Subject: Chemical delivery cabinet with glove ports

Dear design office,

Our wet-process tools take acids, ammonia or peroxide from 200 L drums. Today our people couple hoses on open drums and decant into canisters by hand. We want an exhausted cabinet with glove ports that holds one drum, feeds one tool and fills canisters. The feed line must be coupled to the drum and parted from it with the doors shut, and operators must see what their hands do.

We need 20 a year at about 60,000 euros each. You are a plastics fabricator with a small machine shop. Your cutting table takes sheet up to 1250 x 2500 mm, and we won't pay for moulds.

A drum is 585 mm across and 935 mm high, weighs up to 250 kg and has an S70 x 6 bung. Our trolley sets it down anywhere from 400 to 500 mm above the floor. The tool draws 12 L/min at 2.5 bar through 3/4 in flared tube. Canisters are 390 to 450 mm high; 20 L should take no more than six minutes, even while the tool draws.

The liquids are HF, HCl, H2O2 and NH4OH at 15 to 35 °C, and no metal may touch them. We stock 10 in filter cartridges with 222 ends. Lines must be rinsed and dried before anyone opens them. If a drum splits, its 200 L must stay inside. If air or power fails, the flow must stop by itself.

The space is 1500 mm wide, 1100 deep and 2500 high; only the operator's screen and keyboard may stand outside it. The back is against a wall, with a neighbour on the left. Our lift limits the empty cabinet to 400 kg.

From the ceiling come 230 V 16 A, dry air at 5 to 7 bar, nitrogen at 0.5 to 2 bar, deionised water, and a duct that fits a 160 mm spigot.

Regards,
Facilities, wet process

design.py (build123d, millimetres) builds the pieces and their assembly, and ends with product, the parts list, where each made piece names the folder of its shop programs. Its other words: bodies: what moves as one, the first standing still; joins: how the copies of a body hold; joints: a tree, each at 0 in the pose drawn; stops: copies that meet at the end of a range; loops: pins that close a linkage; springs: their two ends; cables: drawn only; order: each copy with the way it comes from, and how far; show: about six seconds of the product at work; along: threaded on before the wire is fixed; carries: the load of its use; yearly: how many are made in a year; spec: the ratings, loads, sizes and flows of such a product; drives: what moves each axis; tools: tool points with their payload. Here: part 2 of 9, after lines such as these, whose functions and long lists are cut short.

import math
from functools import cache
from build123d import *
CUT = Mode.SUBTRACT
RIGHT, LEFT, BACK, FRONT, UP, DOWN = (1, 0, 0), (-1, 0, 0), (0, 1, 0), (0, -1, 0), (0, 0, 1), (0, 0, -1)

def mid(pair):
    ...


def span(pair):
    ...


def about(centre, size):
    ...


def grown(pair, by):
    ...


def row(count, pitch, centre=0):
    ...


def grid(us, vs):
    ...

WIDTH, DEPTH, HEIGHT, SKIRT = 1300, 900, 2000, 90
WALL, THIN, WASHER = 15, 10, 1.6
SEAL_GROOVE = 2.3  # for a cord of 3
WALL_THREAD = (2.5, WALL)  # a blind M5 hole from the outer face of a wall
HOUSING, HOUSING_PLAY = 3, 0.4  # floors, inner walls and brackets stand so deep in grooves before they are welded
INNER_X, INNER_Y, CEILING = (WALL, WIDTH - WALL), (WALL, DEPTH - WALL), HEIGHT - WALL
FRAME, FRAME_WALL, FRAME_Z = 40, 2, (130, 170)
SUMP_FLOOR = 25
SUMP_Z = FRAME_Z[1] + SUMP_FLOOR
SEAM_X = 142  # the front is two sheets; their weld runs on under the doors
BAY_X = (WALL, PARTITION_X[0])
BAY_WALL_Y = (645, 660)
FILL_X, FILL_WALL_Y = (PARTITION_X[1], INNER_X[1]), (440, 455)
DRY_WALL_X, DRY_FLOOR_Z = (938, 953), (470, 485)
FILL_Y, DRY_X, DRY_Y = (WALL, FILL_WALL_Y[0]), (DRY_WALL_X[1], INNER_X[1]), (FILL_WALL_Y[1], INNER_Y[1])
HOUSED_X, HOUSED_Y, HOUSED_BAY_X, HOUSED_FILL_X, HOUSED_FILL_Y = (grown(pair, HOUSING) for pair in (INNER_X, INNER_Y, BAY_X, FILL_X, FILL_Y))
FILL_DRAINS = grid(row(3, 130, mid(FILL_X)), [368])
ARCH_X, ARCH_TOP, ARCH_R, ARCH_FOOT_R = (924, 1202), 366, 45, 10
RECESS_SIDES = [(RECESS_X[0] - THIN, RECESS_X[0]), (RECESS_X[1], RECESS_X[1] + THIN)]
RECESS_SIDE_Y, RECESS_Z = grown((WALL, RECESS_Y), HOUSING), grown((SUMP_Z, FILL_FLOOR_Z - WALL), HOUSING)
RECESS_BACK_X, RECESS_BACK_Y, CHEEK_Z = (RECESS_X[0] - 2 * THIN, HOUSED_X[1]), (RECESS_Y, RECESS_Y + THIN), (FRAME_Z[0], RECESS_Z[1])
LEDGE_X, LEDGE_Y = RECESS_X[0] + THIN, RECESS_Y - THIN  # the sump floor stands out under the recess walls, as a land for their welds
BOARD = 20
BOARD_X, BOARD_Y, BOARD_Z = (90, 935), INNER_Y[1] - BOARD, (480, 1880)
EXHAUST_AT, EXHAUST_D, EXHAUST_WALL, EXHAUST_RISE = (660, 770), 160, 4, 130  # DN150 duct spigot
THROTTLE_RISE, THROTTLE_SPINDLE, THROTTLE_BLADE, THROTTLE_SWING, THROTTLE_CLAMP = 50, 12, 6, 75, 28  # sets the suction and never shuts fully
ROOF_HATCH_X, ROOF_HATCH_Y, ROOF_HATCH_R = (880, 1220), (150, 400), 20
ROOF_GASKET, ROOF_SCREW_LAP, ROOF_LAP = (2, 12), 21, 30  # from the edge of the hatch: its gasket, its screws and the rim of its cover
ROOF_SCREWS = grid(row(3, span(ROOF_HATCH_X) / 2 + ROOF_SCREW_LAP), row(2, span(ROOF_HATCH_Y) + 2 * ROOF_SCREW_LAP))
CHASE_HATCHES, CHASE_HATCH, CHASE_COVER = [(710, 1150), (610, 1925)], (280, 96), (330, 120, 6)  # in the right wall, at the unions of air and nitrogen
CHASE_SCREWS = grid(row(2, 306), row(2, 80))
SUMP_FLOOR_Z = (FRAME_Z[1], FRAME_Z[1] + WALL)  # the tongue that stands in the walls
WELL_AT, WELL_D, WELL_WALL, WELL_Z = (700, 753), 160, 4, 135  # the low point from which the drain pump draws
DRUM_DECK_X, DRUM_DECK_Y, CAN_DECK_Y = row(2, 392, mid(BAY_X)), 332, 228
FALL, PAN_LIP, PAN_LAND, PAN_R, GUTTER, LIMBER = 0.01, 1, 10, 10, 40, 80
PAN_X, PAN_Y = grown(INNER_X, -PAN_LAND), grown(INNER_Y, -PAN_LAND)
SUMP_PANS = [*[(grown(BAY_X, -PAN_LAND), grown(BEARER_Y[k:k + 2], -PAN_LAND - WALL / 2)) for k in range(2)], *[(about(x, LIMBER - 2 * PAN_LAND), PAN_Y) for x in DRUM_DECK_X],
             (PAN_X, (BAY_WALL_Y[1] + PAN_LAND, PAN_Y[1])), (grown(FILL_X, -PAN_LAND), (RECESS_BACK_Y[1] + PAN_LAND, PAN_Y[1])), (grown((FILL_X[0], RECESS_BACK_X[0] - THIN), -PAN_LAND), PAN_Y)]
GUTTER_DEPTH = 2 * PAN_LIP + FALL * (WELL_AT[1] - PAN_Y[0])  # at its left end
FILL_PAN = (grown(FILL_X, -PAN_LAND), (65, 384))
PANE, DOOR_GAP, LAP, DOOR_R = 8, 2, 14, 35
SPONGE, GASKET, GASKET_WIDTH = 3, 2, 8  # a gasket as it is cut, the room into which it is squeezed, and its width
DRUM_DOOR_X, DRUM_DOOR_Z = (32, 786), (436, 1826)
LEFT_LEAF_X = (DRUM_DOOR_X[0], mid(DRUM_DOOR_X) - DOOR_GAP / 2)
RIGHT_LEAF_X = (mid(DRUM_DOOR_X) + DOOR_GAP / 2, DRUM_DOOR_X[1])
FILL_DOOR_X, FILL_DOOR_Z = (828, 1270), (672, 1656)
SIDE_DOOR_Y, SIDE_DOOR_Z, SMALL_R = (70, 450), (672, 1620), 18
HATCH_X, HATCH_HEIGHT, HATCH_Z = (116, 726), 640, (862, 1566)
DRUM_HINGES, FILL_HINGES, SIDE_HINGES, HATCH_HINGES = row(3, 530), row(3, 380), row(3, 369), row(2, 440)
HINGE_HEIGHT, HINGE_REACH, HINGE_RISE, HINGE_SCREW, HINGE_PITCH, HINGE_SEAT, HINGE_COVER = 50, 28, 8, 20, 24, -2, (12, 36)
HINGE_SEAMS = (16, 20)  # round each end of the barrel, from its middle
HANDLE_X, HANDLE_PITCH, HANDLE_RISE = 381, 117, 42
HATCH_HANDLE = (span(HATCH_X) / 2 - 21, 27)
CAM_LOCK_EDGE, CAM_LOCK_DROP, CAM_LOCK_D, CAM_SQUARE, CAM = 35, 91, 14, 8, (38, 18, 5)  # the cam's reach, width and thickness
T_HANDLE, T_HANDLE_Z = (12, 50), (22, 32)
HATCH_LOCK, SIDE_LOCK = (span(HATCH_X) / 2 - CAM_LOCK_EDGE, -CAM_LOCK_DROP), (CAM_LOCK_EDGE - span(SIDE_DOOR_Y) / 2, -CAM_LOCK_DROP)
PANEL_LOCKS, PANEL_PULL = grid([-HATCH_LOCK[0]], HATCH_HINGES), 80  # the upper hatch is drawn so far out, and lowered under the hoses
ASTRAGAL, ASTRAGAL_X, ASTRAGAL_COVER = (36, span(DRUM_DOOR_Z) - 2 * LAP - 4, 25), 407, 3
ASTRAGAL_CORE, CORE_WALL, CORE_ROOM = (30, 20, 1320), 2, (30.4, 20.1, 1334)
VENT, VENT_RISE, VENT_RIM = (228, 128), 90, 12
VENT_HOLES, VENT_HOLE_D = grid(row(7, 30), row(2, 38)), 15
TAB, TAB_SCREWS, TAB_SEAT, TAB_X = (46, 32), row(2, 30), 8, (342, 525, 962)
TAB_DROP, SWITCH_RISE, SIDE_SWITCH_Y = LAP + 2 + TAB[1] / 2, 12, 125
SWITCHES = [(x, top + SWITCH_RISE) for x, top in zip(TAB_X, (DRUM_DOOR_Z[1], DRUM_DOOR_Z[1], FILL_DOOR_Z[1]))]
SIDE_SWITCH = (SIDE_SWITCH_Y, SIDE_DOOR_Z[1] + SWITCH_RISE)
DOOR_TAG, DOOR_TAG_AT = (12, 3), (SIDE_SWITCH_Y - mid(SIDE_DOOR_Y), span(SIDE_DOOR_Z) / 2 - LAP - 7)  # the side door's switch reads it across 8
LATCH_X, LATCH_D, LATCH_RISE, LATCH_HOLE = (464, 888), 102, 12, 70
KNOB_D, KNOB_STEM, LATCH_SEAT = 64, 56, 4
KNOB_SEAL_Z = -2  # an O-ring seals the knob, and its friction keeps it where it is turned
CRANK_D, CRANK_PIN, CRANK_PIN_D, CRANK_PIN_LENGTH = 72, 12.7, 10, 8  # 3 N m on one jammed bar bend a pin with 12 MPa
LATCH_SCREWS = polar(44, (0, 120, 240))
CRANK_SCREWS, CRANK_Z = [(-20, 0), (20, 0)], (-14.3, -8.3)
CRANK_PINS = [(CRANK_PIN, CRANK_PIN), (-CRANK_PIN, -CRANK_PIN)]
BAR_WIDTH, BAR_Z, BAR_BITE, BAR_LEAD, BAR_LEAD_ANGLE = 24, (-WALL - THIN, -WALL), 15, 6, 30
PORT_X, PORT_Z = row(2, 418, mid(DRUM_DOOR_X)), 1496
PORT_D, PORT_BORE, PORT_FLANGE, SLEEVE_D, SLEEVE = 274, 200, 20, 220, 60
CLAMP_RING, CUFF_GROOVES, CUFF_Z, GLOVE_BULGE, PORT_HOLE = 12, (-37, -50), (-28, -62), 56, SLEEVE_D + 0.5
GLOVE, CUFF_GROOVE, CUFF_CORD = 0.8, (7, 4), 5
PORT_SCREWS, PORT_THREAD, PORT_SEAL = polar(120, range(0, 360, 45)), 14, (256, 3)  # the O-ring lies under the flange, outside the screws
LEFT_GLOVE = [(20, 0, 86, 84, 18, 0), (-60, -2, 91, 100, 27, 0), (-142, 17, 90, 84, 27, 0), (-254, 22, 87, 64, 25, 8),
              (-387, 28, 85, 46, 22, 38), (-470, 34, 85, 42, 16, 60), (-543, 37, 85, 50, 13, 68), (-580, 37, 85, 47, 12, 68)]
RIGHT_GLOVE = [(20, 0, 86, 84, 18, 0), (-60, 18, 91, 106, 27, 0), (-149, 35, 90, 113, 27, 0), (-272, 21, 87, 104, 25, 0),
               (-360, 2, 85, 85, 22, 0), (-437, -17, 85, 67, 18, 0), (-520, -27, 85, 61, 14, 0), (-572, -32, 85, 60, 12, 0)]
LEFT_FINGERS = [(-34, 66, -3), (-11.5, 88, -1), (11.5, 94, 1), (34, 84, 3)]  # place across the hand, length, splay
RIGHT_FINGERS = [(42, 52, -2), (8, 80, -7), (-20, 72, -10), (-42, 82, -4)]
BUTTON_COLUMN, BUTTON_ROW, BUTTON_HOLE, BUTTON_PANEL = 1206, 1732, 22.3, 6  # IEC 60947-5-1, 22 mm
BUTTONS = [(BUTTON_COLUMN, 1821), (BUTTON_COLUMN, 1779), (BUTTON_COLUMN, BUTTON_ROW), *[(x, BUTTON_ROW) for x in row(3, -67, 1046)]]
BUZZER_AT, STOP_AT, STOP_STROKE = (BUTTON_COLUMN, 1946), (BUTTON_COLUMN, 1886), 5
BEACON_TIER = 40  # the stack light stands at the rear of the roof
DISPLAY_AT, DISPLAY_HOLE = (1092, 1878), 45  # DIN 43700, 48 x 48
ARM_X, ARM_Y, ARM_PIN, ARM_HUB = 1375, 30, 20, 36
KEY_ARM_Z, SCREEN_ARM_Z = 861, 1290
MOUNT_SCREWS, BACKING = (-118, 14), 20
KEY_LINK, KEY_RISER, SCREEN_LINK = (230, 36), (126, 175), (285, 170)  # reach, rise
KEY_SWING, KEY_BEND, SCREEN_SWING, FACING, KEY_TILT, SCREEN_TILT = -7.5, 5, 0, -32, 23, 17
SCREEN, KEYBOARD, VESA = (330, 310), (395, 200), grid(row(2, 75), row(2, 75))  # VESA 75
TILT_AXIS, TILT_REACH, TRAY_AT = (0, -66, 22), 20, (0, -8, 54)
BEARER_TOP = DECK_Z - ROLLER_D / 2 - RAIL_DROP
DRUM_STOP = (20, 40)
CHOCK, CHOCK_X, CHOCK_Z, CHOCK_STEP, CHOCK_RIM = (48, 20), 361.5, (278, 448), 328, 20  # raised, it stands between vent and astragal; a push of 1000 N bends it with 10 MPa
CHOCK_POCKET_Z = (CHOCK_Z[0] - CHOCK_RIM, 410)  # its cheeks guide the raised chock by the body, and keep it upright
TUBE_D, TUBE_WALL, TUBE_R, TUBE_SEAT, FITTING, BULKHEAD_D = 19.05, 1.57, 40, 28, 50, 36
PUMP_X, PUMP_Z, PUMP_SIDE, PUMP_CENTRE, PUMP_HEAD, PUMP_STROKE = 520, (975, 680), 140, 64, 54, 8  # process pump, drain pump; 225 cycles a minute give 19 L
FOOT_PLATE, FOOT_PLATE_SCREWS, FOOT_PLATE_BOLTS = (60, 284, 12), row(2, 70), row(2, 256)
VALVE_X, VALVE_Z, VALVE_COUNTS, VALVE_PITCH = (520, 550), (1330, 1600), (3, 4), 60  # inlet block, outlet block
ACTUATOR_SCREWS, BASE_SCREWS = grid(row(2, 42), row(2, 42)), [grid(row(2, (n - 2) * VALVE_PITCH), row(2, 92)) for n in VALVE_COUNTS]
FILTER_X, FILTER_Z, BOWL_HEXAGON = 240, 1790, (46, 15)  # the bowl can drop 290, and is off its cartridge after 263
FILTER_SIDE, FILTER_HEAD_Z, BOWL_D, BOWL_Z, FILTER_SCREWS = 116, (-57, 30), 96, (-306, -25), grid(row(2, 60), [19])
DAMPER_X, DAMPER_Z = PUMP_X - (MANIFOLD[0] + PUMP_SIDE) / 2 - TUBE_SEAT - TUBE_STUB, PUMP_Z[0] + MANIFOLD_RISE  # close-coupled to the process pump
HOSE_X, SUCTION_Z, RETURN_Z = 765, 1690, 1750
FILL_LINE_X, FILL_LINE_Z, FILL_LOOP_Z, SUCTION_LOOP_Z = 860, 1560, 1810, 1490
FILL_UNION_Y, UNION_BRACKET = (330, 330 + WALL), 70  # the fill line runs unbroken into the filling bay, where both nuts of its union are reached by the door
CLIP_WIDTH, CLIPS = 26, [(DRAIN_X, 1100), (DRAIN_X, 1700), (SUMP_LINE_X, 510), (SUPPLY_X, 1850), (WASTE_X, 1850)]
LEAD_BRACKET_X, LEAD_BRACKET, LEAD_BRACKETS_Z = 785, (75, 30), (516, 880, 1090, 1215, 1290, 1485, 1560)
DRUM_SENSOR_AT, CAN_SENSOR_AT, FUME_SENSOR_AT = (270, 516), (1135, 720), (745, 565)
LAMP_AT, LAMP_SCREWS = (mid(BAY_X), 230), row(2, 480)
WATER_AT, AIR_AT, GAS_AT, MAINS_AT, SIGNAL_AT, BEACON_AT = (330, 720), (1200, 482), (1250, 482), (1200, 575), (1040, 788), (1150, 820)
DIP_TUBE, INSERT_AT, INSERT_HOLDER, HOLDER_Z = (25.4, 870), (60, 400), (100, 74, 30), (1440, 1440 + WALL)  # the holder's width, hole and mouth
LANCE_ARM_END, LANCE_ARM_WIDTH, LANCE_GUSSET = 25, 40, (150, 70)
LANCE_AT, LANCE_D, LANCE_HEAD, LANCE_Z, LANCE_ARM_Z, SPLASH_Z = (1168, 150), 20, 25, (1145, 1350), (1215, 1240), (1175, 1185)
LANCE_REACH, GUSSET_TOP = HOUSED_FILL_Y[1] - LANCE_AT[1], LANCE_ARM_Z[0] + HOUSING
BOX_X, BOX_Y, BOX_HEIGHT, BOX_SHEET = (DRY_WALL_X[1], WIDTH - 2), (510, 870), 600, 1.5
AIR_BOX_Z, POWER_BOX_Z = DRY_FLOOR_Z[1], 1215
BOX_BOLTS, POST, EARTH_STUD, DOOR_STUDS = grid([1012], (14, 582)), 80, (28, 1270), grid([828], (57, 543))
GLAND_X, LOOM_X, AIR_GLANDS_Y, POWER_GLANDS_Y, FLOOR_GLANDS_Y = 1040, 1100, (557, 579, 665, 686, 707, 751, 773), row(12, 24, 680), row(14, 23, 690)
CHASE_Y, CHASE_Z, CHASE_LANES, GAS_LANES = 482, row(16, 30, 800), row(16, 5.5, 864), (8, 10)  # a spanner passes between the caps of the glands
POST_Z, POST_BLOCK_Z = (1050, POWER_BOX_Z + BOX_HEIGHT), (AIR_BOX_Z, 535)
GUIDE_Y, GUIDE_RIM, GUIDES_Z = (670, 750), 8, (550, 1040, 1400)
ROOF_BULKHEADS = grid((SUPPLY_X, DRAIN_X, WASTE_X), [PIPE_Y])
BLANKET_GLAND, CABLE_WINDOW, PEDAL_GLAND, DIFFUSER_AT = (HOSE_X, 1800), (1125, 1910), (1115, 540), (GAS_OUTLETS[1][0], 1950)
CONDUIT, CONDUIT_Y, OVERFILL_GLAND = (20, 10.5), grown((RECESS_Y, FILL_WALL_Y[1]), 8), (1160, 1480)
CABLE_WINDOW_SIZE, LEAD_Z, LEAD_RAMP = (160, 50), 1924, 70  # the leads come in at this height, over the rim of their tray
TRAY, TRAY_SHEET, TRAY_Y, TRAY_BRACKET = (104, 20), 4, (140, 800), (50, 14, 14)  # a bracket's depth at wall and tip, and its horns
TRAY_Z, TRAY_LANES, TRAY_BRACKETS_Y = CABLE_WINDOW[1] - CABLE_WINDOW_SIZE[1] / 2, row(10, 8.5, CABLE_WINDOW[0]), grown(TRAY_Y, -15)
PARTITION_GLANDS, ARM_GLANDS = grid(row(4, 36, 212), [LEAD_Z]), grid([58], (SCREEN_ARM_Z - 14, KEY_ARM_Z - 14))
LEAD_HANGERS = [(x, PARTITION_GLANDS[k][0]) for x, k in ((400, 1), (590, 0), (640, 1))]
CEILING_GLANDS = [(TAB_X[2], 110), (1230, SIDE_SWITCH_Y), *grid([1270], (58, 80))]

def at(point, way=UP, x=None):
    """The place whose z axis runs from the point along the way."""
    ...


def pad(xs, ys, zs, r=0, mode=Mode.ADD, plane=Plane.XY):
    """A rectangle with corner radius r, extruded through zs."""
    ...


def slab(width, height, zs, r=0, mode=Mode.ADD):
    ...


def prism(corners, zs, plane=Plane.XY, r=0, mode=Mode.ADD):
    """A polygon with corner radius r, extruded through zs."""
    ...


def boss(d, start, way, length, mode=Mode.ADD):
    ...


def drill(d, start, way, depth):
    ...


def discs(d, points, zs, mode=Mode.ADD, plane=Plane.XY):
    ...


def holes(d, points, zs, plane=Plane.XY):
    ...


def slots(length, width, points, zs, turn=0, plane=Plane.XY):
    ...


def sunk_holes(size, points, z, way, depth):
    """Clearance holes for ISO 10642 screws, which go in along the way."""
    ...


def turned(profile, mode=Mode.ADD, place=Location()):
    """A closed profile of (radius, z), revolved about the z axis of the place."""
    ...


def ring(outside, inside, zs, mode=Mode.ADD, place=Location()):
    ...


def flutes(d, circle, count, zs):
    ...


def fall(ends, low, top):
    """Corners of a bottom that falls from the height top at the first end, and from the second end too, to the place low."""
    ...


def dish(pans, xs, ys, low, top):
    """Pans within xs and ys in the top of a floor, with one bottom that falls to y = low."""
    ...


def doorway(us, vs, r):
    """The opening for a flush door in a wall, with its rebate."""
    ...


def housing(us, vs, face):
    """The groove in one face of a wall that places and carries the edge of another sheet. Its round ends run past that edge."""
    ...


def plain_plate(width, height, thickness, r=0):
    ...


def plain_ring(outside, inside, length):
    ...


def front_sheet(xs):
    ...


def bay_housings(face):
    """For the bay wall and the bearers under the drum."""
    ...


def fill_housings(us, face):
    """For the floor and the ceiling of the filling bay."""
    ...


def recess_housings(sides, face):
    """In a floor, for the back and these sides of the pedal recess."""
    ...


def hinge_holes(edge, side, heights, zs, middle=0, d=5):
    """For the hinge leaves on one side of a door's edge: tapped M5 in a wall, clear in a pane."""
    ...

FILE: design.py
def make_front_stile():
    with BuildPart() as part:
        front_sheet((0, SEAM_X))
        hinge_holes(DRUM_DOOR_X[0] - DOOR_GAP / 2, -1, DRUM_HINGES, WALL_THREAD, mid(DRUM_DOOR_Z))
    return part.part


def make_front_wall():
    with BuildPart() as part:
        front_sheet((SEAM_X, WIDTH))
        doorway(FILL_DOOR_X, FILL_DOOR_Z, DOOR_R)
        pad(ARCH_X, (0, ARCH_TOP), (0, WALL), ARCH_R, CUT)
        fillet(part.edges().filter_by(Axis.Z).group_by(Axis.Y)[0].filter_by_position(Axis.X, *grown(ARCH_X, 1)), ARCH_FOOT_R)
        fill_housings(HOUSED_FILL_X, 0)
        for xs, zs in zip(RECESS_SIDES, (RECESS_Z, CHEEK_Z)):
            housing(xs, zs, 0)
        hinge_holes(DRUM_DOOR_X[1] + DOOR_GAP / 2, 1, DRUM_HINGES, WALL_THREAD, mid(DRUM_DOOR_Z))
        hinge_holes(FILL_DOOR_X[1] + DOOR_GAP / 2, 1, FILL_HINGES, WALL_THREAD, mid(FILL_DOOR_Z))
        holes(BUTTON_HOLE, [*BUTTONS, BUZZER_AT, STOP_AT], (0, WALL))
        holes(36, [*BUTTONS, BUZZER_AT, STOP_AT], (0, WALL - BUTTON_PANEL))
        pad(about(DISPLAY_AT[0], DISPLAY_HOLE), about(DISPLAY_AT[1], DISPLAY_HOLE), (0, WALL), 3, CUT)
        holes(4, [(x + u, z) for x, z in SWITCHES for u in TAB_SCREWS], (0, 11))
    return part.part


def make_left_wall():
    with BuildPart() as part:
        pad((WALL, DEPTH), (SKIRT, HEIGHT), (0, WALL))
        housing(HOUSED_Y, SUMP_FLOOR_Z, WALL)
        bay_housings(WALL)
        housing(about(INSERT_AT[1], INSERT_HOLDER[0]), HOLDER_Z, WALL)
    return part.part


def make_right_wall():
    with BuildPart() as part:
        pad((WALL, DEPTH), (SKIRT, HEIGHT), (0, WALL))
        doorway(SIDE_DOOR_Y, SIDE_DOOR_Z, SMALL_R)
        housing((LEDGE_Y, HOUSED_Y[1]), SUMP_FLOOR_Z, 0)
        fill_housings(HOUSED_FILL_Y, 0)
        housing(RECESS_BACK_Y, RECESS_Z, 0)
        for y in TRAY_BRACKETS_Y:
            housing(about(y, THIN), (TRAY_Z - TRAY_BRACKET[0], TRAY_Z), 0)
        hinge_holes(SIDE_DOOR_Y[1] + DOOR_GAP / 2, 1, SIDE_HINGES, WALL_THREAD, mid(SIDE_DOOR_Z))
        for z in (AIR_BOX_Z, POWER_BOX_Z):
            pad(grown(BOX_Y, 1.5), grown((z, z + BOX_HEIGHT), 1.5), (0, WALL), 4, CUT)
        holes(9, [(ARM_Y, z + v) for z in (KEY_ARM_Z, SCREEN_ARM_Z) for v in MOUNT_SCREWS], (0, WALL))
        holes(12, ARM_GLANDS, (0, WALL))
        for y, z in CHASE_HATCHES:
            pad(about(y, CHASE_HATCH[0]), about(z, CHASE_HATCH[1]), (0, WALL), ROOF_HATCH_R, CUT)
            holes(5, [(y + u, z + v) for u, v in CHASE_SCREWS], WALL_THREAD)
        holes(4, [(SIDE_SWITCH[0] + u, SIDE_SWITCH[1]) for u in TAB_SCREWS], (0, 11))
    return part.part


def make_chase_cover():
    with BuildPart() as part:
        add(plain_plate(*CHASE_COVER, 10))
        holes(5.5, CHASE_SCREWS, (0, CHASE_COVER[2]))
    return part.part


def make_rear_wall():
    with BuildPart() as part:
        xs = about(0, span(INNER_X) / 2)
        pad(xs, (SKIRT, HEIGHT), (0, WALL))
        housing(grown(xs, HOUSING), SUMP_FLOOR_Z, WALL)
    return part.part


def make_roof():
    with BuildPart() as part:
        pad(INNER_X, INNER_Y, (0, WALL))
        pad(ROOF_HATCH_X, ROOF_HATCH_Y, (0, WALL), ROOF_HATCH_R, CUT)
        holes(5, [(mid(ROOF_HATCH_X) + u, mid(ROOF_HATCH_Y) + v) for u, v in ROOF_SCREWS], WALL_THREAD)
        holes(EXHAUST_D + 0.2, [EXHAUST_AT], (0, WALL))
        holes(BULKHEAD_D, ROOF_BULKHEADS, (0, WALL))
        holes(20, [AIR_AT, GAS_AT, MAINS_AT, BEACON_AT], (0, WALL))
        holes(16, [WATER_AT, SIGNAL_AT], (0, WALL))
        holes(18, [FUME_SENSOR_AT], (0, WALL))
        holes(4, [(LAMP_AT[0] + u, LAMP_AT[1]) for u in LAMP_SCREWS], (0, 12))
        for x, y in LEAD_HANGERS:
            housing((x, x + THIN), about(y, LEAD_BRACKET[1]), 0)
    return part.part


def hatch_band(laps, thickness, mode=Mode.ADD):
    """A band round the roof hatch."""
    with BuildSketch() as band:
        for lap, how in zip(reversed(laps), (Mode.ADD, CUT)):
            RectangleRounded(span(ROOF_HATCH_X) + 2 * lap, span(ROOF_HATCH_Y) + 2 * lap, ROOF_HATCH_R + lap, mode=how)
    extrude(band.sketch, thickness, dir=UP, mode=mode)


def make_roof_cover():
    """It seats on the roof; its groove sets the squeeze on the gasket."""
    with BuildPart() as part:
        slab(span(ROOF_HATCH_X) + 2 * ROOF_LAP, span(ROOF_HATCH_Y) + 2 * ROOF_LAP, (0, THIN), 10)
        hatch_band(grown(ROOF_GASKET, -0.1), 0.7 * SPONGE, CUT)
        holes(5.5, ROOF_SCREWS, (0, THIN))
    return part.part


def make_roof_gasket():
    """Keeps the purge in the control compartment. EPDM sponge, wedged in the narrower groove of the cover."""
    with BuildPart() as part:
        hatch_band(ROOF_GASKET, SPONGE)
    return part.part


def make_exhaust_collar():
    with BuildPart() as part:
        ring(EXHAUST_D, EXHAUST_D - 2 * EXHAUST_WALL, (0, WALL + EXHAUST_RISE))
        drill(THROTTLE_SPINDLE + 0.5, (-EXHAUST_D / 2, 0, WALL + THROTTLE_RISE), RIGHT, EXHAUST_D)
    return part.part


def make_throttle_bearing():
    with BuildPart() as part:
        pad(about(0, 30), grown((-THROTTLE_CLAMP, 0), 15), (0, WALL), 4)
        holes(THROTTLE_SPINDLE + 0.2, [(0, 0)], (0, WALL))
        holes(6, [(0, -THROTTLE_CLAMP)], (0, WALL))
    return part.part


def make_throttle_spindle():
    with BuildPart() as part:
        discs(THROTTLE_SPINDLE, [(0, 0)], (-EXHAUST_D / 2 - WALL, EXHAUST_D / 2 + WALL + PANE))
    return part.part


def make_throttle_blade():
    with BuildPart() as part:
        discs(EXHAUST_D - 2 * EXHAUST_WALL - 4, [(0, 0)], (0, THROTTLE_BLADE))
        housing(about(0, THROTTLE_SPINDLE), about(0, EXHAUST_D), 0)
    return part.part


def make_throttle_lever():
    """Its handle lies as the blade does; the thumb screw clamps it through the slot."""
    with BuildPart() as part:
        with BuildSketch() as outline:
            Circle(THROTTLE_CLAMP + 10)
            with Locations((0, 35)):
                SlotOverall(70, 16, rotation=90)
            fillet(outline.vertices().filter_by_position(Axis.Y, 20, 50), 5)
            with BuildLine(mode=Mode.PRIVATE):
                middle = CenterArc((0, 0), THROTTLE_CLAMP, -90, -THROTTLE_SWING)
            SlotArc(middle, 6.5, mode=CUT)
        extrude(outline.sketch, PANE, dir=UP)
        holes(THROTTLE_SPINDLE + 0.2, [(0, 0)], (0, PANE))
    return part.part


def make_sump_floor():
    with BuildPart() as part:
        pad(HOUSED_X, HOUSED_Y, (0, WALL))
        pad(INNER_X, INNER_Y, (0, SUMP_FLOOR))
        dish(SUMP_PANS, PAN_X, PAN_Y, WELL_AT[1], SUMP_FLOOR)
        gutter = about(WELL_AT[1], GUTTER)
        pad(PAN_X, gutter, (HOUSING, SUMP_FLOOR), PAN_R, CUT)
        prism([*fall(PAN_X, WELL_AT[0], SUMP_FLOOR - GUTTER_DEPTH), (PAN_X[1], 0), (PAN_X[0], 0)], (-gutter[1], -gutter[0]), Plane.XZ)
        pad((LEDGE_X, WIDTH), (0, LEDGE_Y), (0, SUMP_FLOOR), 6, CUT)
        recess_housings(RECESS_SIDES[:1], SUMP_FLOOR)
        holes(WELL_D - 2 * WELL_WALL, [WELL_AT], (0, SUMP_FLOOR))
        holes(WELL_D + HOUSING_PLAY, [WELL_AT], (0, HOUSING))
    return part.part


def make_well_tube():
    return plain_ring(WELL_D, WELL_D - 2 * WELL_WALL, FRAME_Z[1] + HOUSING - WELL_Z)


def make_well_floor():
    """Its spigot stands in the tube."""
    with BuildPart() as part:
        discs(WELL_D, [(0, 0)], (HOUSING - WALL, 0))
        discs(WELL_D - 2 * WELL_WALL - HOUSING_PLAY, [(0, 0)], (0, HOUSING))
    return part.part


def limber_holes(places):
    """Arches along the foot of a wall, which make the sump one room."""
    for u in places:
        pad(about(u, LIMBER), about(SUMP_Z, 60), (0, WALL), 15, CUT)


def make_partition():
    with BuildPart() as part:
        pad((WALL, BAY_WALL_Y[1]), (SUMP_Z, CEILING), (0, WALL))
        limber_holes((410, 540))
        bay_housings(0)
        fill_housings(HOUSED_FILL_Y, WALL)
        housing(FILL_WALL_Y, (DRY_FLOOR_Z[0], CEILING), WALL)
        housing(FILL_UNION_Y, about(FILL_LINE_Z, UNION_BRACKET), WALL)
        holes(12, PARTITION_GLANDS, (0, WALL))
    return part.part


def make_union_bracket():
    with BuildPart() as part:
        pad((HOUSED_FILL_X[0] - FILL_LINE_X, UNION_BRACKET / 2), about(0, UNION_BRACKET), (0, WALL))
        holes(BULKHEAD_D, [(0, 0)], (0, WALL))
    return part.part


def make_bay_wall():
    with BuildPart() as part:
        pad(HOUSED_BAY_X, (SUMP_Z, CEILING), (0, WALL))
        limber_holes((*DRUM_DECK_X, mid(BAY_X)))
        for z in HATCH_Z:
            doorway(HATCH_X, about(z, HATCH_HEIGHT), SMALL_R)
        hinge_holes(HATCH_X[0] - DOOR_GAP / 2, -1, HATCH_HINGES, WALL_THREAD, HATCH_Z[0])
        holes(BULKHEAD_D, [(HOSE_X, SUCTION_Z), (HOSE_X, RETURN_Z)], (0, WALL))
        holes(16, [BLANKET_GLAND], (0, WALL))
        holes(18, [DRUM_SENSOR_AT], (0, WALL))
        for z in LEAD_BRACKETS_Z:
            housing((LEAD_BRACKET_X, LEAD_BRACKET_X + THIN), about(z, LEAD_BRACKET[1]), 0)
        slots(150, 30, grid(row(4, 180, mid(BAY_X)), [CEILING - 35]), (0, WALL))  # exhaust
    return part.part


def make_recess_side():
    return plain_plate(span(RECESS_SIDE_Y), span(RECESS_Z), THIN)


def make_recess_cheek():
    with BuildPart() as part:
        pad(RECESS_SIDE_Y, CHEEK_Z, (0, THIN))
        pad((LEDGE_Y, RECESS_SIDE_Y[1]), (FRAME_Z[0], SUMP_Z), (0, THIN), mode=CUT)
        holes(8, [(LEDGE_Y, SUMP_Z)], (0, THIN))  # corner relief
    return part.part


def make_recess_back():
    with BuildPart() as part:
        pad(RECESS_BACK_X, RECESS_Z, (0, THIN))
        for xs in RECESS_SIDES:
            housing(xs, RECESS_Z, THIN)
        holes(CONDUIT[0] + HOUSING_PLAY, [PEDAL_GLAND], (0, THIN))
    return part.part


def make_pedal_conduit():
    """Takes the pedal's cable dry across the drain shaft. It is welded from the recess and from the chase, and its gland is in the recess."""
    with BuildPart() as part:
        ring(*CONDUIT, (0, span(CONDUIT_Y)))
        drill(12, (0, 0, 0), UP, 10)
    return part.part


def make_fill_floor():
    with BuildPart() as part:
        pad(HOUSED_FILL_X, HOUSED_FILL_Y, (0, WALL))
        dish([FILL_PAN], *FILL_PAN, FILL_PAN[1][1], WALL)
        recess_housings(RECESS_SIDES, 0)
        slots(80, 20, FILL_DRAINS, (0, WALL))  # drains to the sump
    return part.part


def make_fill_ceiling():
    with BuildPart() as part:
        pad(HOUSED_FILL_X, HOUSED_FILL_Y, (0, THIN))
        holes(12, CEILING_GLANDS, (0, THIN))
    return part.part


def make_fill_wall():
    with BuildPart() as part:
        pad((HOUSED_FILL_X[0], FILL_X[1]), (DRY_FLOOR_Z[0], CEILING), (0, WALL))
        fill_housings(HOUSED_FILL_X, WALL)
        housing(about(LANCE_AT[0], LANCE_ARM_WIDTH), LANCE_ARM_Z, WALL)
        housing(about(LANCE_AT[0], THIN), (GUSSET_TOP - LANCE_GUSSET[1], GUSSET_TOP), WALL)
        housing(DRY_WALL_X, (DRY_FLOOR_Z[0], CEILING), 0)
        holes(BULKHEAD_D, [(FILL_LINE_X, FILL_LINE_Z)], (0, WALL))  # passes the fill line with its nut
        slots(90, 20, grid([875], row(4, 45, 1400)), (0, WALL))  # exhaust
        slots(*CABLE_WINDOW_SIZE, [CABLE_WINDOW], (0, WALL))
        for d, place in ((CONDUIT[0] + HOUSING_PLAY, PEDAL_GLAND), (12, OVERFILL_GLAND), (16, DIFFUSER_AT), (18, CAN_SENSOR_AT)):
            holes(d, [place], (0, WALL))
    return part.part


def make_dry_wall():
    with BuildPart() as part:
        pad((DRY_Y[0] - HOUSING, DRY_Y[1]), (DRY_FLOOR_Z[0], CEILING), (0, WALL))
        for z in GUIDES_Z:
            housing(grown(GUIDE_Y, GUIDE_RIM), (z, z + THIN), 0)
        holes(12, grid([CHASE_Y], CHASE_Z), (0, WALL))
        holes(16, [(CHASE_Y, CHASE_Z[k]) for k in GAS_LANES], (0, WALL))
    return part.part


def make_dry_floor():
    return plain_plate(span(DRY_X), span(DRY_Y), WALL)


def make_box_shelf():
    with BuildPart() as part:
        pad(DRY_X, BOX_Y, (0, WALL))
        slots(320, 50, [(GLAND_X, mid(BOX_Y))], (0, WALL), 90)
    return part.part


def box_post(zs):
    """Each enclosure stands on its floor, and is screwed to post and block through its front side. Between the two, the glands of the chase stand free."""
    with BuildPart() as part:
        pad((BOX_X[0], BOX_X[0] + POST), zs, (0, BOARD))
        holes(8, [(x, base + z) for base in (AIR_BOX_Z, POWER_BOX_Z) for x, z in BOX_BOLTS if zs[0] < base + z < zs[1]], (0, BOARD))
    return part.part


def make_box_post():
    return box_post(POST_Z)


def make_box_block():
    return box_post(POST_BLOCK_Z)


def make_deck_bearer():
    with BuildPart() as part:
        pad(HOUSED_BAY_X, (SUMP_Z, BEARER_TOP), (0, WALL))
        limber_holes(DRUM_DECK_X)
    return part.part


def make_drum_stop():
    return plain_plate(span(BAY_X), DRUM_STOP[1], DRUM_STOP[0])


def make_drum_chock():
    """It is stowed behind the sill. Once the drum is home it is turned about, and its leg stands on the step of the pocket."""
    half, (foot, top) = CHOCK[0] / 2, CHOCK_Z
    with BuildPart() as part:
        prism([(-half, foot), (0, foot), (0, CHOCK_STEP), (half, CHOCK_STEP), (half, top), (-half, top)], (0, CHOCK[1]), r=8)
        holes(20, grid(row(2, CHOCK[0] + 8), [top - 20]), (0, CHOCK[1]))  # finger grips
    return part.part


def make_chock_pocket():
    with BuildPart() as part:
        pad(about(0, CHOCK[0] + 2 * CHOCK_RIM), CHOCK_POCKET_Z, (0, CHOCK[1]), 6)
        pad(about(0, CHOCK[0] + 1), (CHOCK_STEP, CHOCK_Z[1]), (0, CHOCK[1]), 6, CUT)
        pad((-(CHOCK[0] + 1) / 2, 8), CHOCK_Z, (0, CHOCK[1]), 6, CUT)
    return part.part


def make_backboard():
    with BuildPart() as part:
        pad(BOARD_X, BOARD_Z, (0, BOARD))
        holes(8, [*[(PUMP_X, z + v) for z in PUMP_Z for v in FOOT_PLATE_BOLTS], *[(DAMPER_X + u, DAMPER_Z) for u in FOOT_PLATE_BOLTS]], (0, BOARD))
        holes(8, [(FILTER_X + u, FILTER_Z + v) for u, v in FILTER_SCREWS], (0, BOARD))
        holes(6, [(x + u, z + v) for x, z, screws in zip(VALVE_X, VALVE_Z, BASE_SCREWS) for u, v in screws], (0, BOARD))
        for x, z in CLIPS:
            housing(about(x, CLIP_WIDTH), (z, z + THIN), BOARD)
    return part.part


# ---- Doors: tinted PVC, origin in the middle of the outer face

def pane(us, vs, r, side, hinges, square_edge=False):
    """The sheet of a door that hangs on its left (side -1) or right (1) edge."""
    slab(span(us), span(vs), (-PANE, 0), r)
    if square_edge:
        pad(sorted((0, -side * span(us) / 2)), about(0, span(vs)), (-PANE, 0))
    hinge_holes(side * (span(us) + DOOR_GAP) / 2, -side, hinges, (-PANE, 0), d=5.5)


def front_door_holes(us, vs, tab_x):
    holes(VENT_HOLE_D, [(u, v + VENT_RISE - span(vs) / 2) for u, v in VENT_HOLES], (-PANE, 0))
    holes(4, [(tab_x - mid(us) + u, span(vs) / 2 - TAB_DROP) for u in TAB_SCREWS], (-PANE, 0))


def port_holes(x):
    z = PORT_Z - mid(DRUM_DOOR_Z)
    holes(PORT_HOLE, [(x, z)], (-PANE, 0))
    holes(5.5, [(x + u, z + v) for u, v in PORT_SCREWS], (-PANE, 0))
    ring(sum(PORT_SEAL) + 4, sum(PORT_SEAL) - 4, (-SEAL_GROOVE, 0), CUT, Pos(x, z))


def latch_holes(x):
    holes(LATCH_HOLE, [(x, 0)], (-PANE, 0))
    sunk_holes(4, [(x + u, v) for u, v in LATCH_SCREWS], -PANE, UP, PANE)


def make_left_leaf():
    with BuildPart() as part:
        pane(LEFT_LEAF_X, DRUM_DOOR_Z, DOOR_R, -1, DRUM_HINGES, True)
        front_door_holes(LEFT_LEAF_X, DRUM_DOOR_Z, TAB_X[0])
        port_holes(PORT_X[0] - mid(LEFT_LEAF_X))
        holes(6.6, grid([HANDLE_X - mid(LEFT_LEAF_X)], row(2, HANDLE_PITCH)), (-PANE, 0))
    return part.part


def make_right_leaf():
    with BuildPart() as part:
        pane(RIGHT_LEAF_X, DRUM_DOOR_Z, DOOR_R, 1, DRUM_HINGES, True)
        front_door_holes(RIGHT_LEAF_X, DRUM_DOOR_Z, TAB_X[1])
        port_holes(PORT_X[1] - mid(RIGHT_LEAF_X))
        latch_holes(LATCH_X[0] - mid(RIGHT_LEAF_X))
    return part.part

def make_fill_door():
    with BuildPart() as part:
        pane(FILL_DOOR_X, FILL_DOOR_Z, DOOR_R, 1, FILL_HINGES)
        front_door_holes(FILL_DOOR_X, FILL_DOOR_Z, TAB_X[2])
        latch_holes(LATCH_X[1] - mid(FILL_DOOR_X))
    return part.part


def make_side_door():
    with BuildPart() as part:
        pane(SIDE_DOOR_Y, SIDE_DOOR_Z, SMALL_R, 1, SIDE_HINGES)
        holes(DOOR_TAG[0] + 0.1, [DOOR_TAG_AT], (-PANE, DOOR_TAG[1] - PANE))
        holes(BUTTON_HOLE, [SIDE_LOCK], (-PANE, 0))
    return part.part


def make_service_hatch():
    with BuildPart() as part:
        pane(HATCH_X, (0, HATCH_HEIGHT), SMALL_R, -1, HATCH_HINGES)
        holes(6.6, grid([HATCH_HANDLE[0]], row(2, HANDLE_PITCH, HATCH_HANDLE[1])), (-PANE, 0))
        holes(BUTTON_HOLE, [HATCH_LOCK], (-PANE, 0))
    return part.part


def make_service_panel():
    """The upper hatch stands on the ledge of its rebate behind three locks, and lifts out: the hoses of the parked head hang where a door would swing."""
    with BuildPart() as part:
        slab(span(HATCH_X), HATCH_HEIGHT, (-PANE, 0), SMALL_R)
        holes(6.6, grid(row(2, 2 * HATCH_HANDLE[0]), row(2, HANDLE_PITCH, HATCH_HANDLE[1])), (-PANE, 0))
        holes(BUTTON_HOLE, [HATCH_LOCK, *PANEL_LOCKS], (-PANE, 0))
    return part.part


def door_gasket(us, vs, r, half=False):
    """Soft self-adhesive EPDM sponge on the door's inner face."""
    with BuildPart() as part:
        slab(span(us) - 2, span(vs) - 2, (0, SPONGE), r - 1)
        slab(span(us) - 2 - 2 * GASKET_WIDTH, span(vs) - 2 - 2 * GASKET_WIDTH, (0, SPONGE), r - 1 - GASKET_WIDTH, CUT)
        if half:
            split(bisect_by=Plane.YZ.offset(-DOOR_GAP / 2), keep=Keep.BOTTOM)
    return part.part


def make_drum_door_gasket():
    return door_gasket(DRUM_DOOR_X, DRUM_DOOR_Z, DOOR_R, True)


def make_fill_door_gasket():
    return door_gasket(FILL_DOOR_X, FILL_DOOR_Z, DOOR_R)


def make_side_door_gasket():
    return door_gasket(SIDE_DOOR_Y, SIDE_DOOR_Z, SMALL_R)


def make_hatch_gasket():
    return door_gasket(HATCH_X, (0, HATCH_HEIGHT), SMALL_R)


def make_astragal():
    """Stiffens the meeting edge of the left leaf, and laps the right leaf with a gasket. Its cover shuts the core in against the fumes."""
    (width, length, depth), (room_width, room_depth, room_length) = ASTRAGAL, CORE_ROOM
    with BuildPart() as part:
        slab(width, length, (0, depth))
        pad((LEFT_LEAF_X[1] - ASTRAGAL_X, width / 2), about(0, length), (depth - GASKET, depth), mode=CUT)
        slab(room_width, room_length, (0, room_depth), 6, CUT)
    return part.part


def make_astragal_core():
    """Glued at its middle only, so that the PVC can grow along it."""
    width, depth, length = ASTRAGAL_CORE
    with BuildPart() as part:
        slab(width, depth, about(0, length), 2 * CORE_WALL)
        slab(width - 2 * CORE_WALL, depth - 2 * CORE_WALL, about(0, length), CORE_WALL, CUT)
    return part.part


def make_astragal_cover():
    return plain_plate(*ASTRAGAL[:2], ASTRAGAL_COVER)


def make_meeting_gasket():
    return plain_plate(GASKET_WIDTH, ASTRAGAL[1], SPONGE)


def make_vent_frame():
    with BuildPart() as part:
        slab(*VENT, (0, PANE), 6)
        pad(about(0, VENT[0] - 2 * VENT_RIM), (-VENT[1], VENT[1] / 2 - VENT_RIM), (0, PANE), 4, CUT)
    return part.part


def make_vent_plate():
    with BuildPart() as part:
        slab(*VENT, (0, 4), 6)
        holes(VENT_HOLE_D, VENT_HOLES, (0, 4))
    return part.part


def hinge_leaf(side, knuckles):
    """The pin lies along y, and the leaf's seat HINGE_RISE below it."""
    half, zs = HINGE_HEIGHT / 2, (-HINGE_RISE, -1)
    prism([(side * u, v, r) for u, v, r in ((8.2, -half, 1), (HINGE_REACH - 3, -half, 7), (HINGE_REACH + 1, 0, 90), (HINGE_REACH - 3, half, 7), (8.2, half, 1))], zs)
    for ys in knuckles:
        pad(sorted((side, side * 11)), ys, zs)
        boss(15.6, (0, ys[0], 0), BACK, span(ys))
    pad(about(side * HINGE_SCREW, HINGE_COVER[0]), about(0, HINGE_COVER[1]), (HINGE_SEAT, zs[1]), 5.5, CUT)
    sunk_holes(5, grid([side * HINGE_SCREW], row(2, HINGE_PITCH)), HINGE_SEAT, DOWN, HINGE_RISE)


def make_hinge_frame_leaf():
    with BuildPart() as part:
        hinge_leaf(-1, [(-HINGE_HEIGHT / 2, -12.05), (12.05, HINGE_HEIGHT / 2)])
        boss(6, (0, -13, 0), BACK, 26)
        for way in (FRONT, BACK):
            for y in HINGE_SEAMS:
                ring(16, 14.8, about(y, 0.5), CUT, at((0, 0, 0), way))
            ring(12.6, 11.6, about(HINGE_HEIGHT / 2, 0.8), CUT, at((0, 0, 0), way))  # rim of the end cap
    return part.part


def make_hinge_door_leaf():
    with BuildPart() as part:
        hinge_leaf(1, [(-12, 12)])
        drill(6.04, (0, -12, 0), BACK, 24)
    return part.part


def make_hinge_cover():
    return plain_plate(*HINGE_COVER, 1, 5.5)


def make_handle():
    with BuildPart() as part:
        half, grip = HANDLE_PITCH / 2, HANDLE_RISE - 11
        leg = [(half - 7, grip, 10), (half - 7, 0), (half + 9, 0), (half + 5, HANDLE_RISE, 14)]
        prism([*leg, *[(-y, *rest) for y, *rest in reversed(leg)]], about(0, 16), Plane.YZ)
        fillet([e for e in part.edges() if abs(e.center().X) > 7 and e.center().Z > 1], 3)
        holes(6, grid([0], row(2, HANDLE_PITCH)), (0, 14))
    return part.part


def make_switch_actuator():
    with BuildPart() as part:
        slab(*TAB, (0, 10), 2)
        holes(4.5, grid(TAB_SCREWS, [0]), (0, 10))
        holes(8.5, grid(TAB_SCREWS, [0]), (TAB_SEAT, 10))
    return part.part


def make_door_switch():
    with BuildPart() as part:
        pad(about(0, TAB[0]), (-24, 8), (0, 17), 2)
        holes(4.5, grid(TAB_SCREWS, [0]), (0, 17))
    return part.part


# ---- Quarter-turn lock of the side door and the hatches, origin on the door's outer face

def make_cam_lock_case():
    with BuildPart() as part:
        bore, end = CAM_LOCK_D / 2 + 0.03, 0.1 - WALL
        turned([(bore, end), (11, end), (11, 0), (14, 0), (13, 4), (bore + 2, 4), (bore + 2, 0), (bore, 0)])
    return part.part


def make_cam_lock_spindle():
    with BuildPart() as part:
        r, end = CAM_LOCK_D / 2, 0.2 - WALL - CAM[2]
        turned([(0, -WALL), (r, -WALL), (r, 0), (r + 2, 0), (r + 2, 4), (0, 4)])
        discs(T_HANDLE[0] - 1, [(0, 0)], (4, T_HANDLE_Z[0]))
        slab(*T_HANDLE, T_HANDLE_Z, 5)
        slab(CAM_SQUARE, CAM_SQUARE, (end, -WALL))
        drill(5, (0, 0, end), UP, 12)
    return part.part


def make_lock_cam():
    """Its nose rides up behind the wall on either flank, and so draws the door on its gasket."""
    reach, width, thickness = CAM
    with BuildPart() as part:
        zs, half = (-WALL - thickness, -WALL), width / 2
        discs(width + 2, [(0, 0)], zs)
        pad((0, reach), about(0, width), (zs[0], zs[1] - 1))
        prism([(-half, zs[1] - 1), (4 - half, zs[1]), (half - 4, zs[1]), (half, zs[1] - 1)], (reach - 4, reach), Plane.YZ)
        slab(CAM_SQUARE + 0.05, CAM_SQUARE + 0.05, zs, mode=CUT)
    return part.part


# ---- Latch, origin on the door's outer face

def make_latch_ring():
    with BuildPart() as part:
        stem, head, spigot, rim = KNOB_STEM / 2, KNOB_D / 2, LATCH_HOLE / 2 - 0.15, LATCH_D / 2
        turned([(stem, -PANE), (spigot, -PANE), (spigot, 0), (rim, 0), (rim, LATCH_RISE), (head, LATCH_RISE), (head, LATCH_SEAT), (stem + 0.6, LATCH_SEAT), (stem, LATCH_SEAT - 1.5)])
        fillet(part.edges().filter_by(GeomType.CIRCLE).group_by(Axis.Z)[-1].sort_by(SortBy.RADIUS)[-1], 3)
        holes(4, LATCH_SCREWS, (0, 10.3))
    return part.part


def make_latch_knob():
    with BuildPart() as part:
        stem, head = KNOB_STEM / 2 - 0.15, KNOB_D / 2 - 0.3
        turned([(0, CRANK_Z[1]), (stem, CRANK_Z[1]), (stem, LATCH_SEAT), (head, LATCH_SEAT), (head, LATCH_RISE), (0, LATCH_RISE)])
        ring(KNOB_STEM, KNOB_STEM - 3.4, about(KNOB_SEAL_Z, 2.6), CUT)
        with BuildSketch(Plane.XY.offset(LATCH_RISE)) as pockets:
            Circle(25)
            Rectangle(KNOB_D, 10, mode=CUT)
            fillet(pockets.vertices(), 4)
        extrude(pockets.sketch, -10, mode=CUT)
        holes(4, CRANK_SCREWS, (CRANK_Z[1], 4))
    return part.part


def make_latch_crank():
    with BuildPart() as part:
        discs(CRANK_D, [(0, 0)], CRANK_Z)
        discs(CRANK_PIN_D, CRANK_PINS, (CRANK_Z[0] - CRANK_PIN_LENGTH, CRANK_Z[0]))
        sunk_holes(4, CRANK_SCREWS, CRANK_Z[0], UP, span(CRANK_Z))
    return part.part


def lock_bar(door_z):
    with BuildPart() as part:
        tip, half = span(door_z) / 2 - LAP + BAR_BITE, BAR_WIDTH / 2
        prism([(3, 3), (28, 3), (28, 50), (half, 70), (half, tip), (-half, tip), (-half, 58), (3, 48)], BAR_Z, r=4)
        throw = grown((CRANK_PIN - 0.02, CRANK_PIN * math.sqrt(2) + 0.5), CRANK_PIN_D / 2)
        slots(span(throw), CRANK_PIN_D + 0.2, [(mid(throw), CRANK_PIN)], BAR_Z)
        ramp = BAR_LEAD / math.tan(math.radians(BAR_LEAD_ANGLE))
        prism([(tip - ramp, BAR_Z[1]), (tip, BAR_Z[1] - BAR_LEAD), (tip, BAR_Z[1])], about(0, BAR_WIDTH), Plane.YZ, mode=CUT)  # lead-in
    return part.part


def make_long_lock_bar():
    return lock_bar(DRUM_DOOR_Z)


def make_short_lock_bar():
    return lock_bar(FILL_DOOR_Z)


def make_bar_guide():
    with BuildPart() as part:
        pad(about(0, 38), (BAR_Z[0] - 5, -PANE), about(0, 20), 1)
        slots(BAR_WIDTH + 8.4, span(BAR_Z) + 0.4, [(0, mid(BAR_Z))], about(0, 20))
    return part.part


# ---- Glove port, origin on the door's outer face

def make_port_ring():
    with BuildPart() as part:
        bore, sleeve, rim = PORT_BORE / 2, SLEEVE_D / 2, PORT_D / 2
        turned([(bore, -SLEEVE), (sleeve, -SLEEVE), (sleeve, 0), (rim, 0), (rim, PORT_FLANGE), (bore, PORT_FLANGE)])
        fillet(part.edges().filter_by(GeomType.CIRCLE).group_by(Axis.Z)[-1], 3)
        for z in CUFF_GROOVES:
            ring(SLEEVE_D, SLEEVE_D - 2 * CUFF_GROOVE[1], about(z, CUFF_GROOVE[0]), CUT)
        holes(5, PORT_SCREWS, (0, PORT_THREAD))
    return part.part


def make_port_clamp_ring():
    with BuildPart() as part:
        ring(PORT_D, PORT_HOLE, (0, CLAMP_RING))
        sunk_holes(5, PORT_SCREWS, CLAMP_RING, DOWN, CLAMP_RING)
    return part.part


def glove_arm(sections, wall, mode):
    outlines = []
    for height, across, depth, wide, thick, twist in sections:
        with BuildSketch(Plane((across, height, -depth), x_dir=RIGHT, z_dir=BACK)) as outline:
            Ellipse(wide - wall, thick - wall, rotation=twist)
        outlines.append(outline.sketch)
    loft(outlines, mode=mode)


def glove(sections, fingers):
    """The cuff is stretched over the port's sleeve, and the arm hangs down behind the door. Solid fingers."""
    def cuff(skin, mode):
        r, (first, last) = SLEEVE_D / 2 + skin, CUFF_Z
        half, floor = CUFF_GROOVE[0] / 2 - skin, r - CUFF_GROOVE[1]
        grooves = [p for z in CUFF_GROOVES for p in ((r, z + half), (floor, z + half), (floor, z - half), (r, z - half))]
        with BuildSketch(Plane.XZ) as section:
            with BuildLine():
                Polyline((0, last - GLOVE_BULGE - skin), (0, first), (r, first), *grooves, (r, last))
                Spline((r, last), (0.75 * r, last - 0.7 * GLOVE_BULGE - skin), (0, last - GLOVE_BULGE - skin), tangents=((0, -1), (-1, 0)))
            make_face()
        revolve(section.sketch, Axis.Z, mode=mode)

    height, across, depth, wide, _, twist = sections[-1]
    hand = Location(Plane((across, height, -depth), x_dir=RIGHT, z_dir=BACK)) * Rot(0, 0, twist)
    digits = [(hand * Pos(u, 0, 14) * Rot(0, 180 - splay, 0), length + 14) for u, length, splay in fingers]
    with BuildPart() as part:
        cuff(GLOVE, Mode.ADD)
        glove_arm(sections, 0, Mode.ADD)
        for place, length in [*digits, (hand * Pos(18 - wide, 0, 95) * Rot(0, 222 - twist / 4, 0), 100)]:
            turned([(0, 0), (9, 0), (11, 25), (9.5, length - 9), (6.5, length - 2.5), (2, length), (0, length)], place=place)
        cuff(0, CUT)
        glove_arm([*sections[:-1], (height + 18, *sections[-1][1:])], 2, CUT)
    return part.part


def make_left_glove():
    return glove(LEFT_GLOVE, LEFT_FINGERS)


def make_right_glove():
    return glove(RIGHT_GLOVE, RIGHT_FINGERS)


# ---- Controls, origin on the panel's face

def make_button_body():
    with BuildPart() as part:
        turned([(0, -48), (10, -48), (10, -16), (11, -16), (11, 0), (17, 0), (17, 10, 3), (12.5, 10), (12.5, 5), (0, 5)])
    return part.part


@cache
def make_button_lens():
    with BuildPart() as part:
        turned([(0, 5), (12.5, 5), (12.5, 14, 3), (0, 14)])
    return part.part


def make_button_nut():
    with BuildPart() as part:
        ring(30, 22, (0, 6))
        flutes(4, 32, 8, (0, 6))
    return part.part


def make_buzzer():
    with BuildPart() as part:
        turned([(0, -45), (10, -45), (10, -16), (11, -16), (11, 0), (14.5, 0), (14.5, 11, 4), (3, 11), (3, 8), (0, 8)])
    return part.part


def make_stop_shroud():
    with BuildPart() as part:
        turned([(0, -48), (10, -48), (10, -16), (11, -16), (11, 0), (33, 0), (33, 14, 20), (28, 26, 10), (28, 48, 1), (25, 48, 1), (23, 26), (8, 26), (8, 8), (0, 8)])
    return part.part


def make_stop_button():
    with BuildPart() as part:
        under = 26 + STOP_STROKE
        turned([(0, 15), (7.95, 15), (7.95, under), (19, under, 1), (22, 57, 10), (0, 57)])
    return part.part


def make_exhaust_display():
    with BuildPart() as part:
        slab(54, 54, (0, 6), 3)
        slab(DISPLAY_HOLE - 0.2, DISPLAY_HOLE - 0.2, (-60, 0), 3.5)
        prism([(-23, -WALL), (-22, -WALL - 8), (22, -WALL - 8), (23, -WALL)], about(0, 16), Plane.XZ)  # panel clips
        slab(32, 34, (5, 6), mode=CUT)
    return part.part


def make_display_window():
    return plain_plate(32, 34, 1)


def make_beacon_base():
    with BuildPart() as part:
        turned([(0, -WALL), (10, -WALL), (10, 0), (22, 0), (22, 8), (20, 12), (20, BEACON_TIER), (0, BEACON_TIER)])
    return part.part


@cache
def make_beacon_tier():
    with BuildPart() as part:
        turned([(0, 0), (20, 0), (20, BEACON_TIER - 1), (19, BEACON_TIER), (0, BEACON_TIER)])
    return part.part



def arm_bar(corners, width, r):
    """A cast bar, drawn from its side, with all edges rounded."""
    with BuildPart() as part:
        prism(corners, about(0, width), Plane.XZ, r + 1)
        fillet([e for e in part.edges() if abs(e.center().Y) > 1], r)
    return part.part


def arm_hub(d, reach, zs, below=1, above=1):
    turned([(0, zs[0]), (d / 2, zs[0], below), (d / 2, zs[1], above), (0, zs[1])], place=Pos(reach, 0, 0))


def arm_mount(post):
    """post: how far the rib stands out from the wall under the pivot."""
    wall = WIDTH - ARM_X
    with BuildPart() as part:
        pad(about(0, 36), grown(MOUNT_SCREWS, 12), (wall, wall + 8), 8, plane=Plane.YZ)
        add(arm_bar([(wall + 1, -2), (0, -2), (0, -20), (wall + post, -30), (wall + post, -100), (wall + 1, -108)], 24, 4))
        arm_hub(ARM_HUB, 0, (-28, 0), below=5)
        pivot_pin((0, 0))
        holes(9, grid([0], MOUNT_SCREWS), (wall, wall + 8), Plane.YZ)
    return part.part


def pivot_pin(reach_rise, play=0, mode=Mode.ADD):
    """A pivot pin with its retaining collar, or with play the room for one."""
    r = ARM_PIN / 2 + play
    turned([(0, 0), (r, 0), (r, 14 - play), (r + 2, 14 - play), (r + 2, 18 + play), (0, 18 + play)], mode, Pos(reach_rise[0], 0, reach_rise[1]))


def pivot_socket():
    pivot_pin((0, 0), 0.03, CUT)


def make_keyboard_mount():
    return arm_mount(52)


def make_screen_mount():
    return arm_mount(14)


def make_backing_plate():
    with BuildPart() as part:
        pad(about(0, 28), grown(MOUNT_SCREWS, 20), (0, BACKING), 4)
        holes(8, grid([0], MOUNT_SCREWS), (0, BACKING))
    return part.part


def make_keyboard_link():
    reach, rise = KEY_LINK
    with BuildPart() as part:
        add(arm_bar([(-14, 2), (24, 2), (46, 14, 20), (reach + 8, 6), (reach + 8, rise - 3), (34, 44, 20)], 28, 6))
        arm_hub(ARM_HUB, 0, (0, 20), above=5)
        arm_hub(ARM_HUB + 6, reach, (2, rise), below=6)
        pivot_pin(KEY_LINK)
        pivot_socket()
    return part.part


def make_keyboard_riser():
    reach, rise = KEY_RISER
    with BuildPart() as part:
        add(arm_bar([(-15, 74), (10, 30), (reach - 44, rise - 26, 20), (reach + 6, rise - 21), (reach + 6, rise - 2), (reach - 78, rise - 2, 14)], 30, 6))
        add(arm_bar([(20, 70), (24, 26), (46, 26), (reach - 28, rise - 76, 30), (reach - 22, rise - 12), (reach - 60, rise - 16)], 20, 5))  # cable cover
        arm_hub(ARM_HUB, 0, (0, 80), above=8)
        arm_hub(ARM_HUB + 4, reach, (rise - 24, rise), below=6)
        pivot_pin(KEY_RISER)
        pivot_socket()
    return part.part


def make_keyboard_tray():
    top = Plane(Pos(TRAY_AT) * Rot(KEY_TILT, 0, 0))
    with BuildPart() as part:
        boss(ARM_HUB + 4, (0, 0, 0), UP, 70)
        pad((-10, 58), about(0, 30), (1, 20), 12)  # tilt lock
        split(bisect_by=top, keep=Keep.BOTTOM)
        pad(about(0, 115), about(0, 100), (-4, 0), 8, plane=top)
        holes(4.5, VESA, (-4, 0), top)
        pivot_socket()
    return part.part
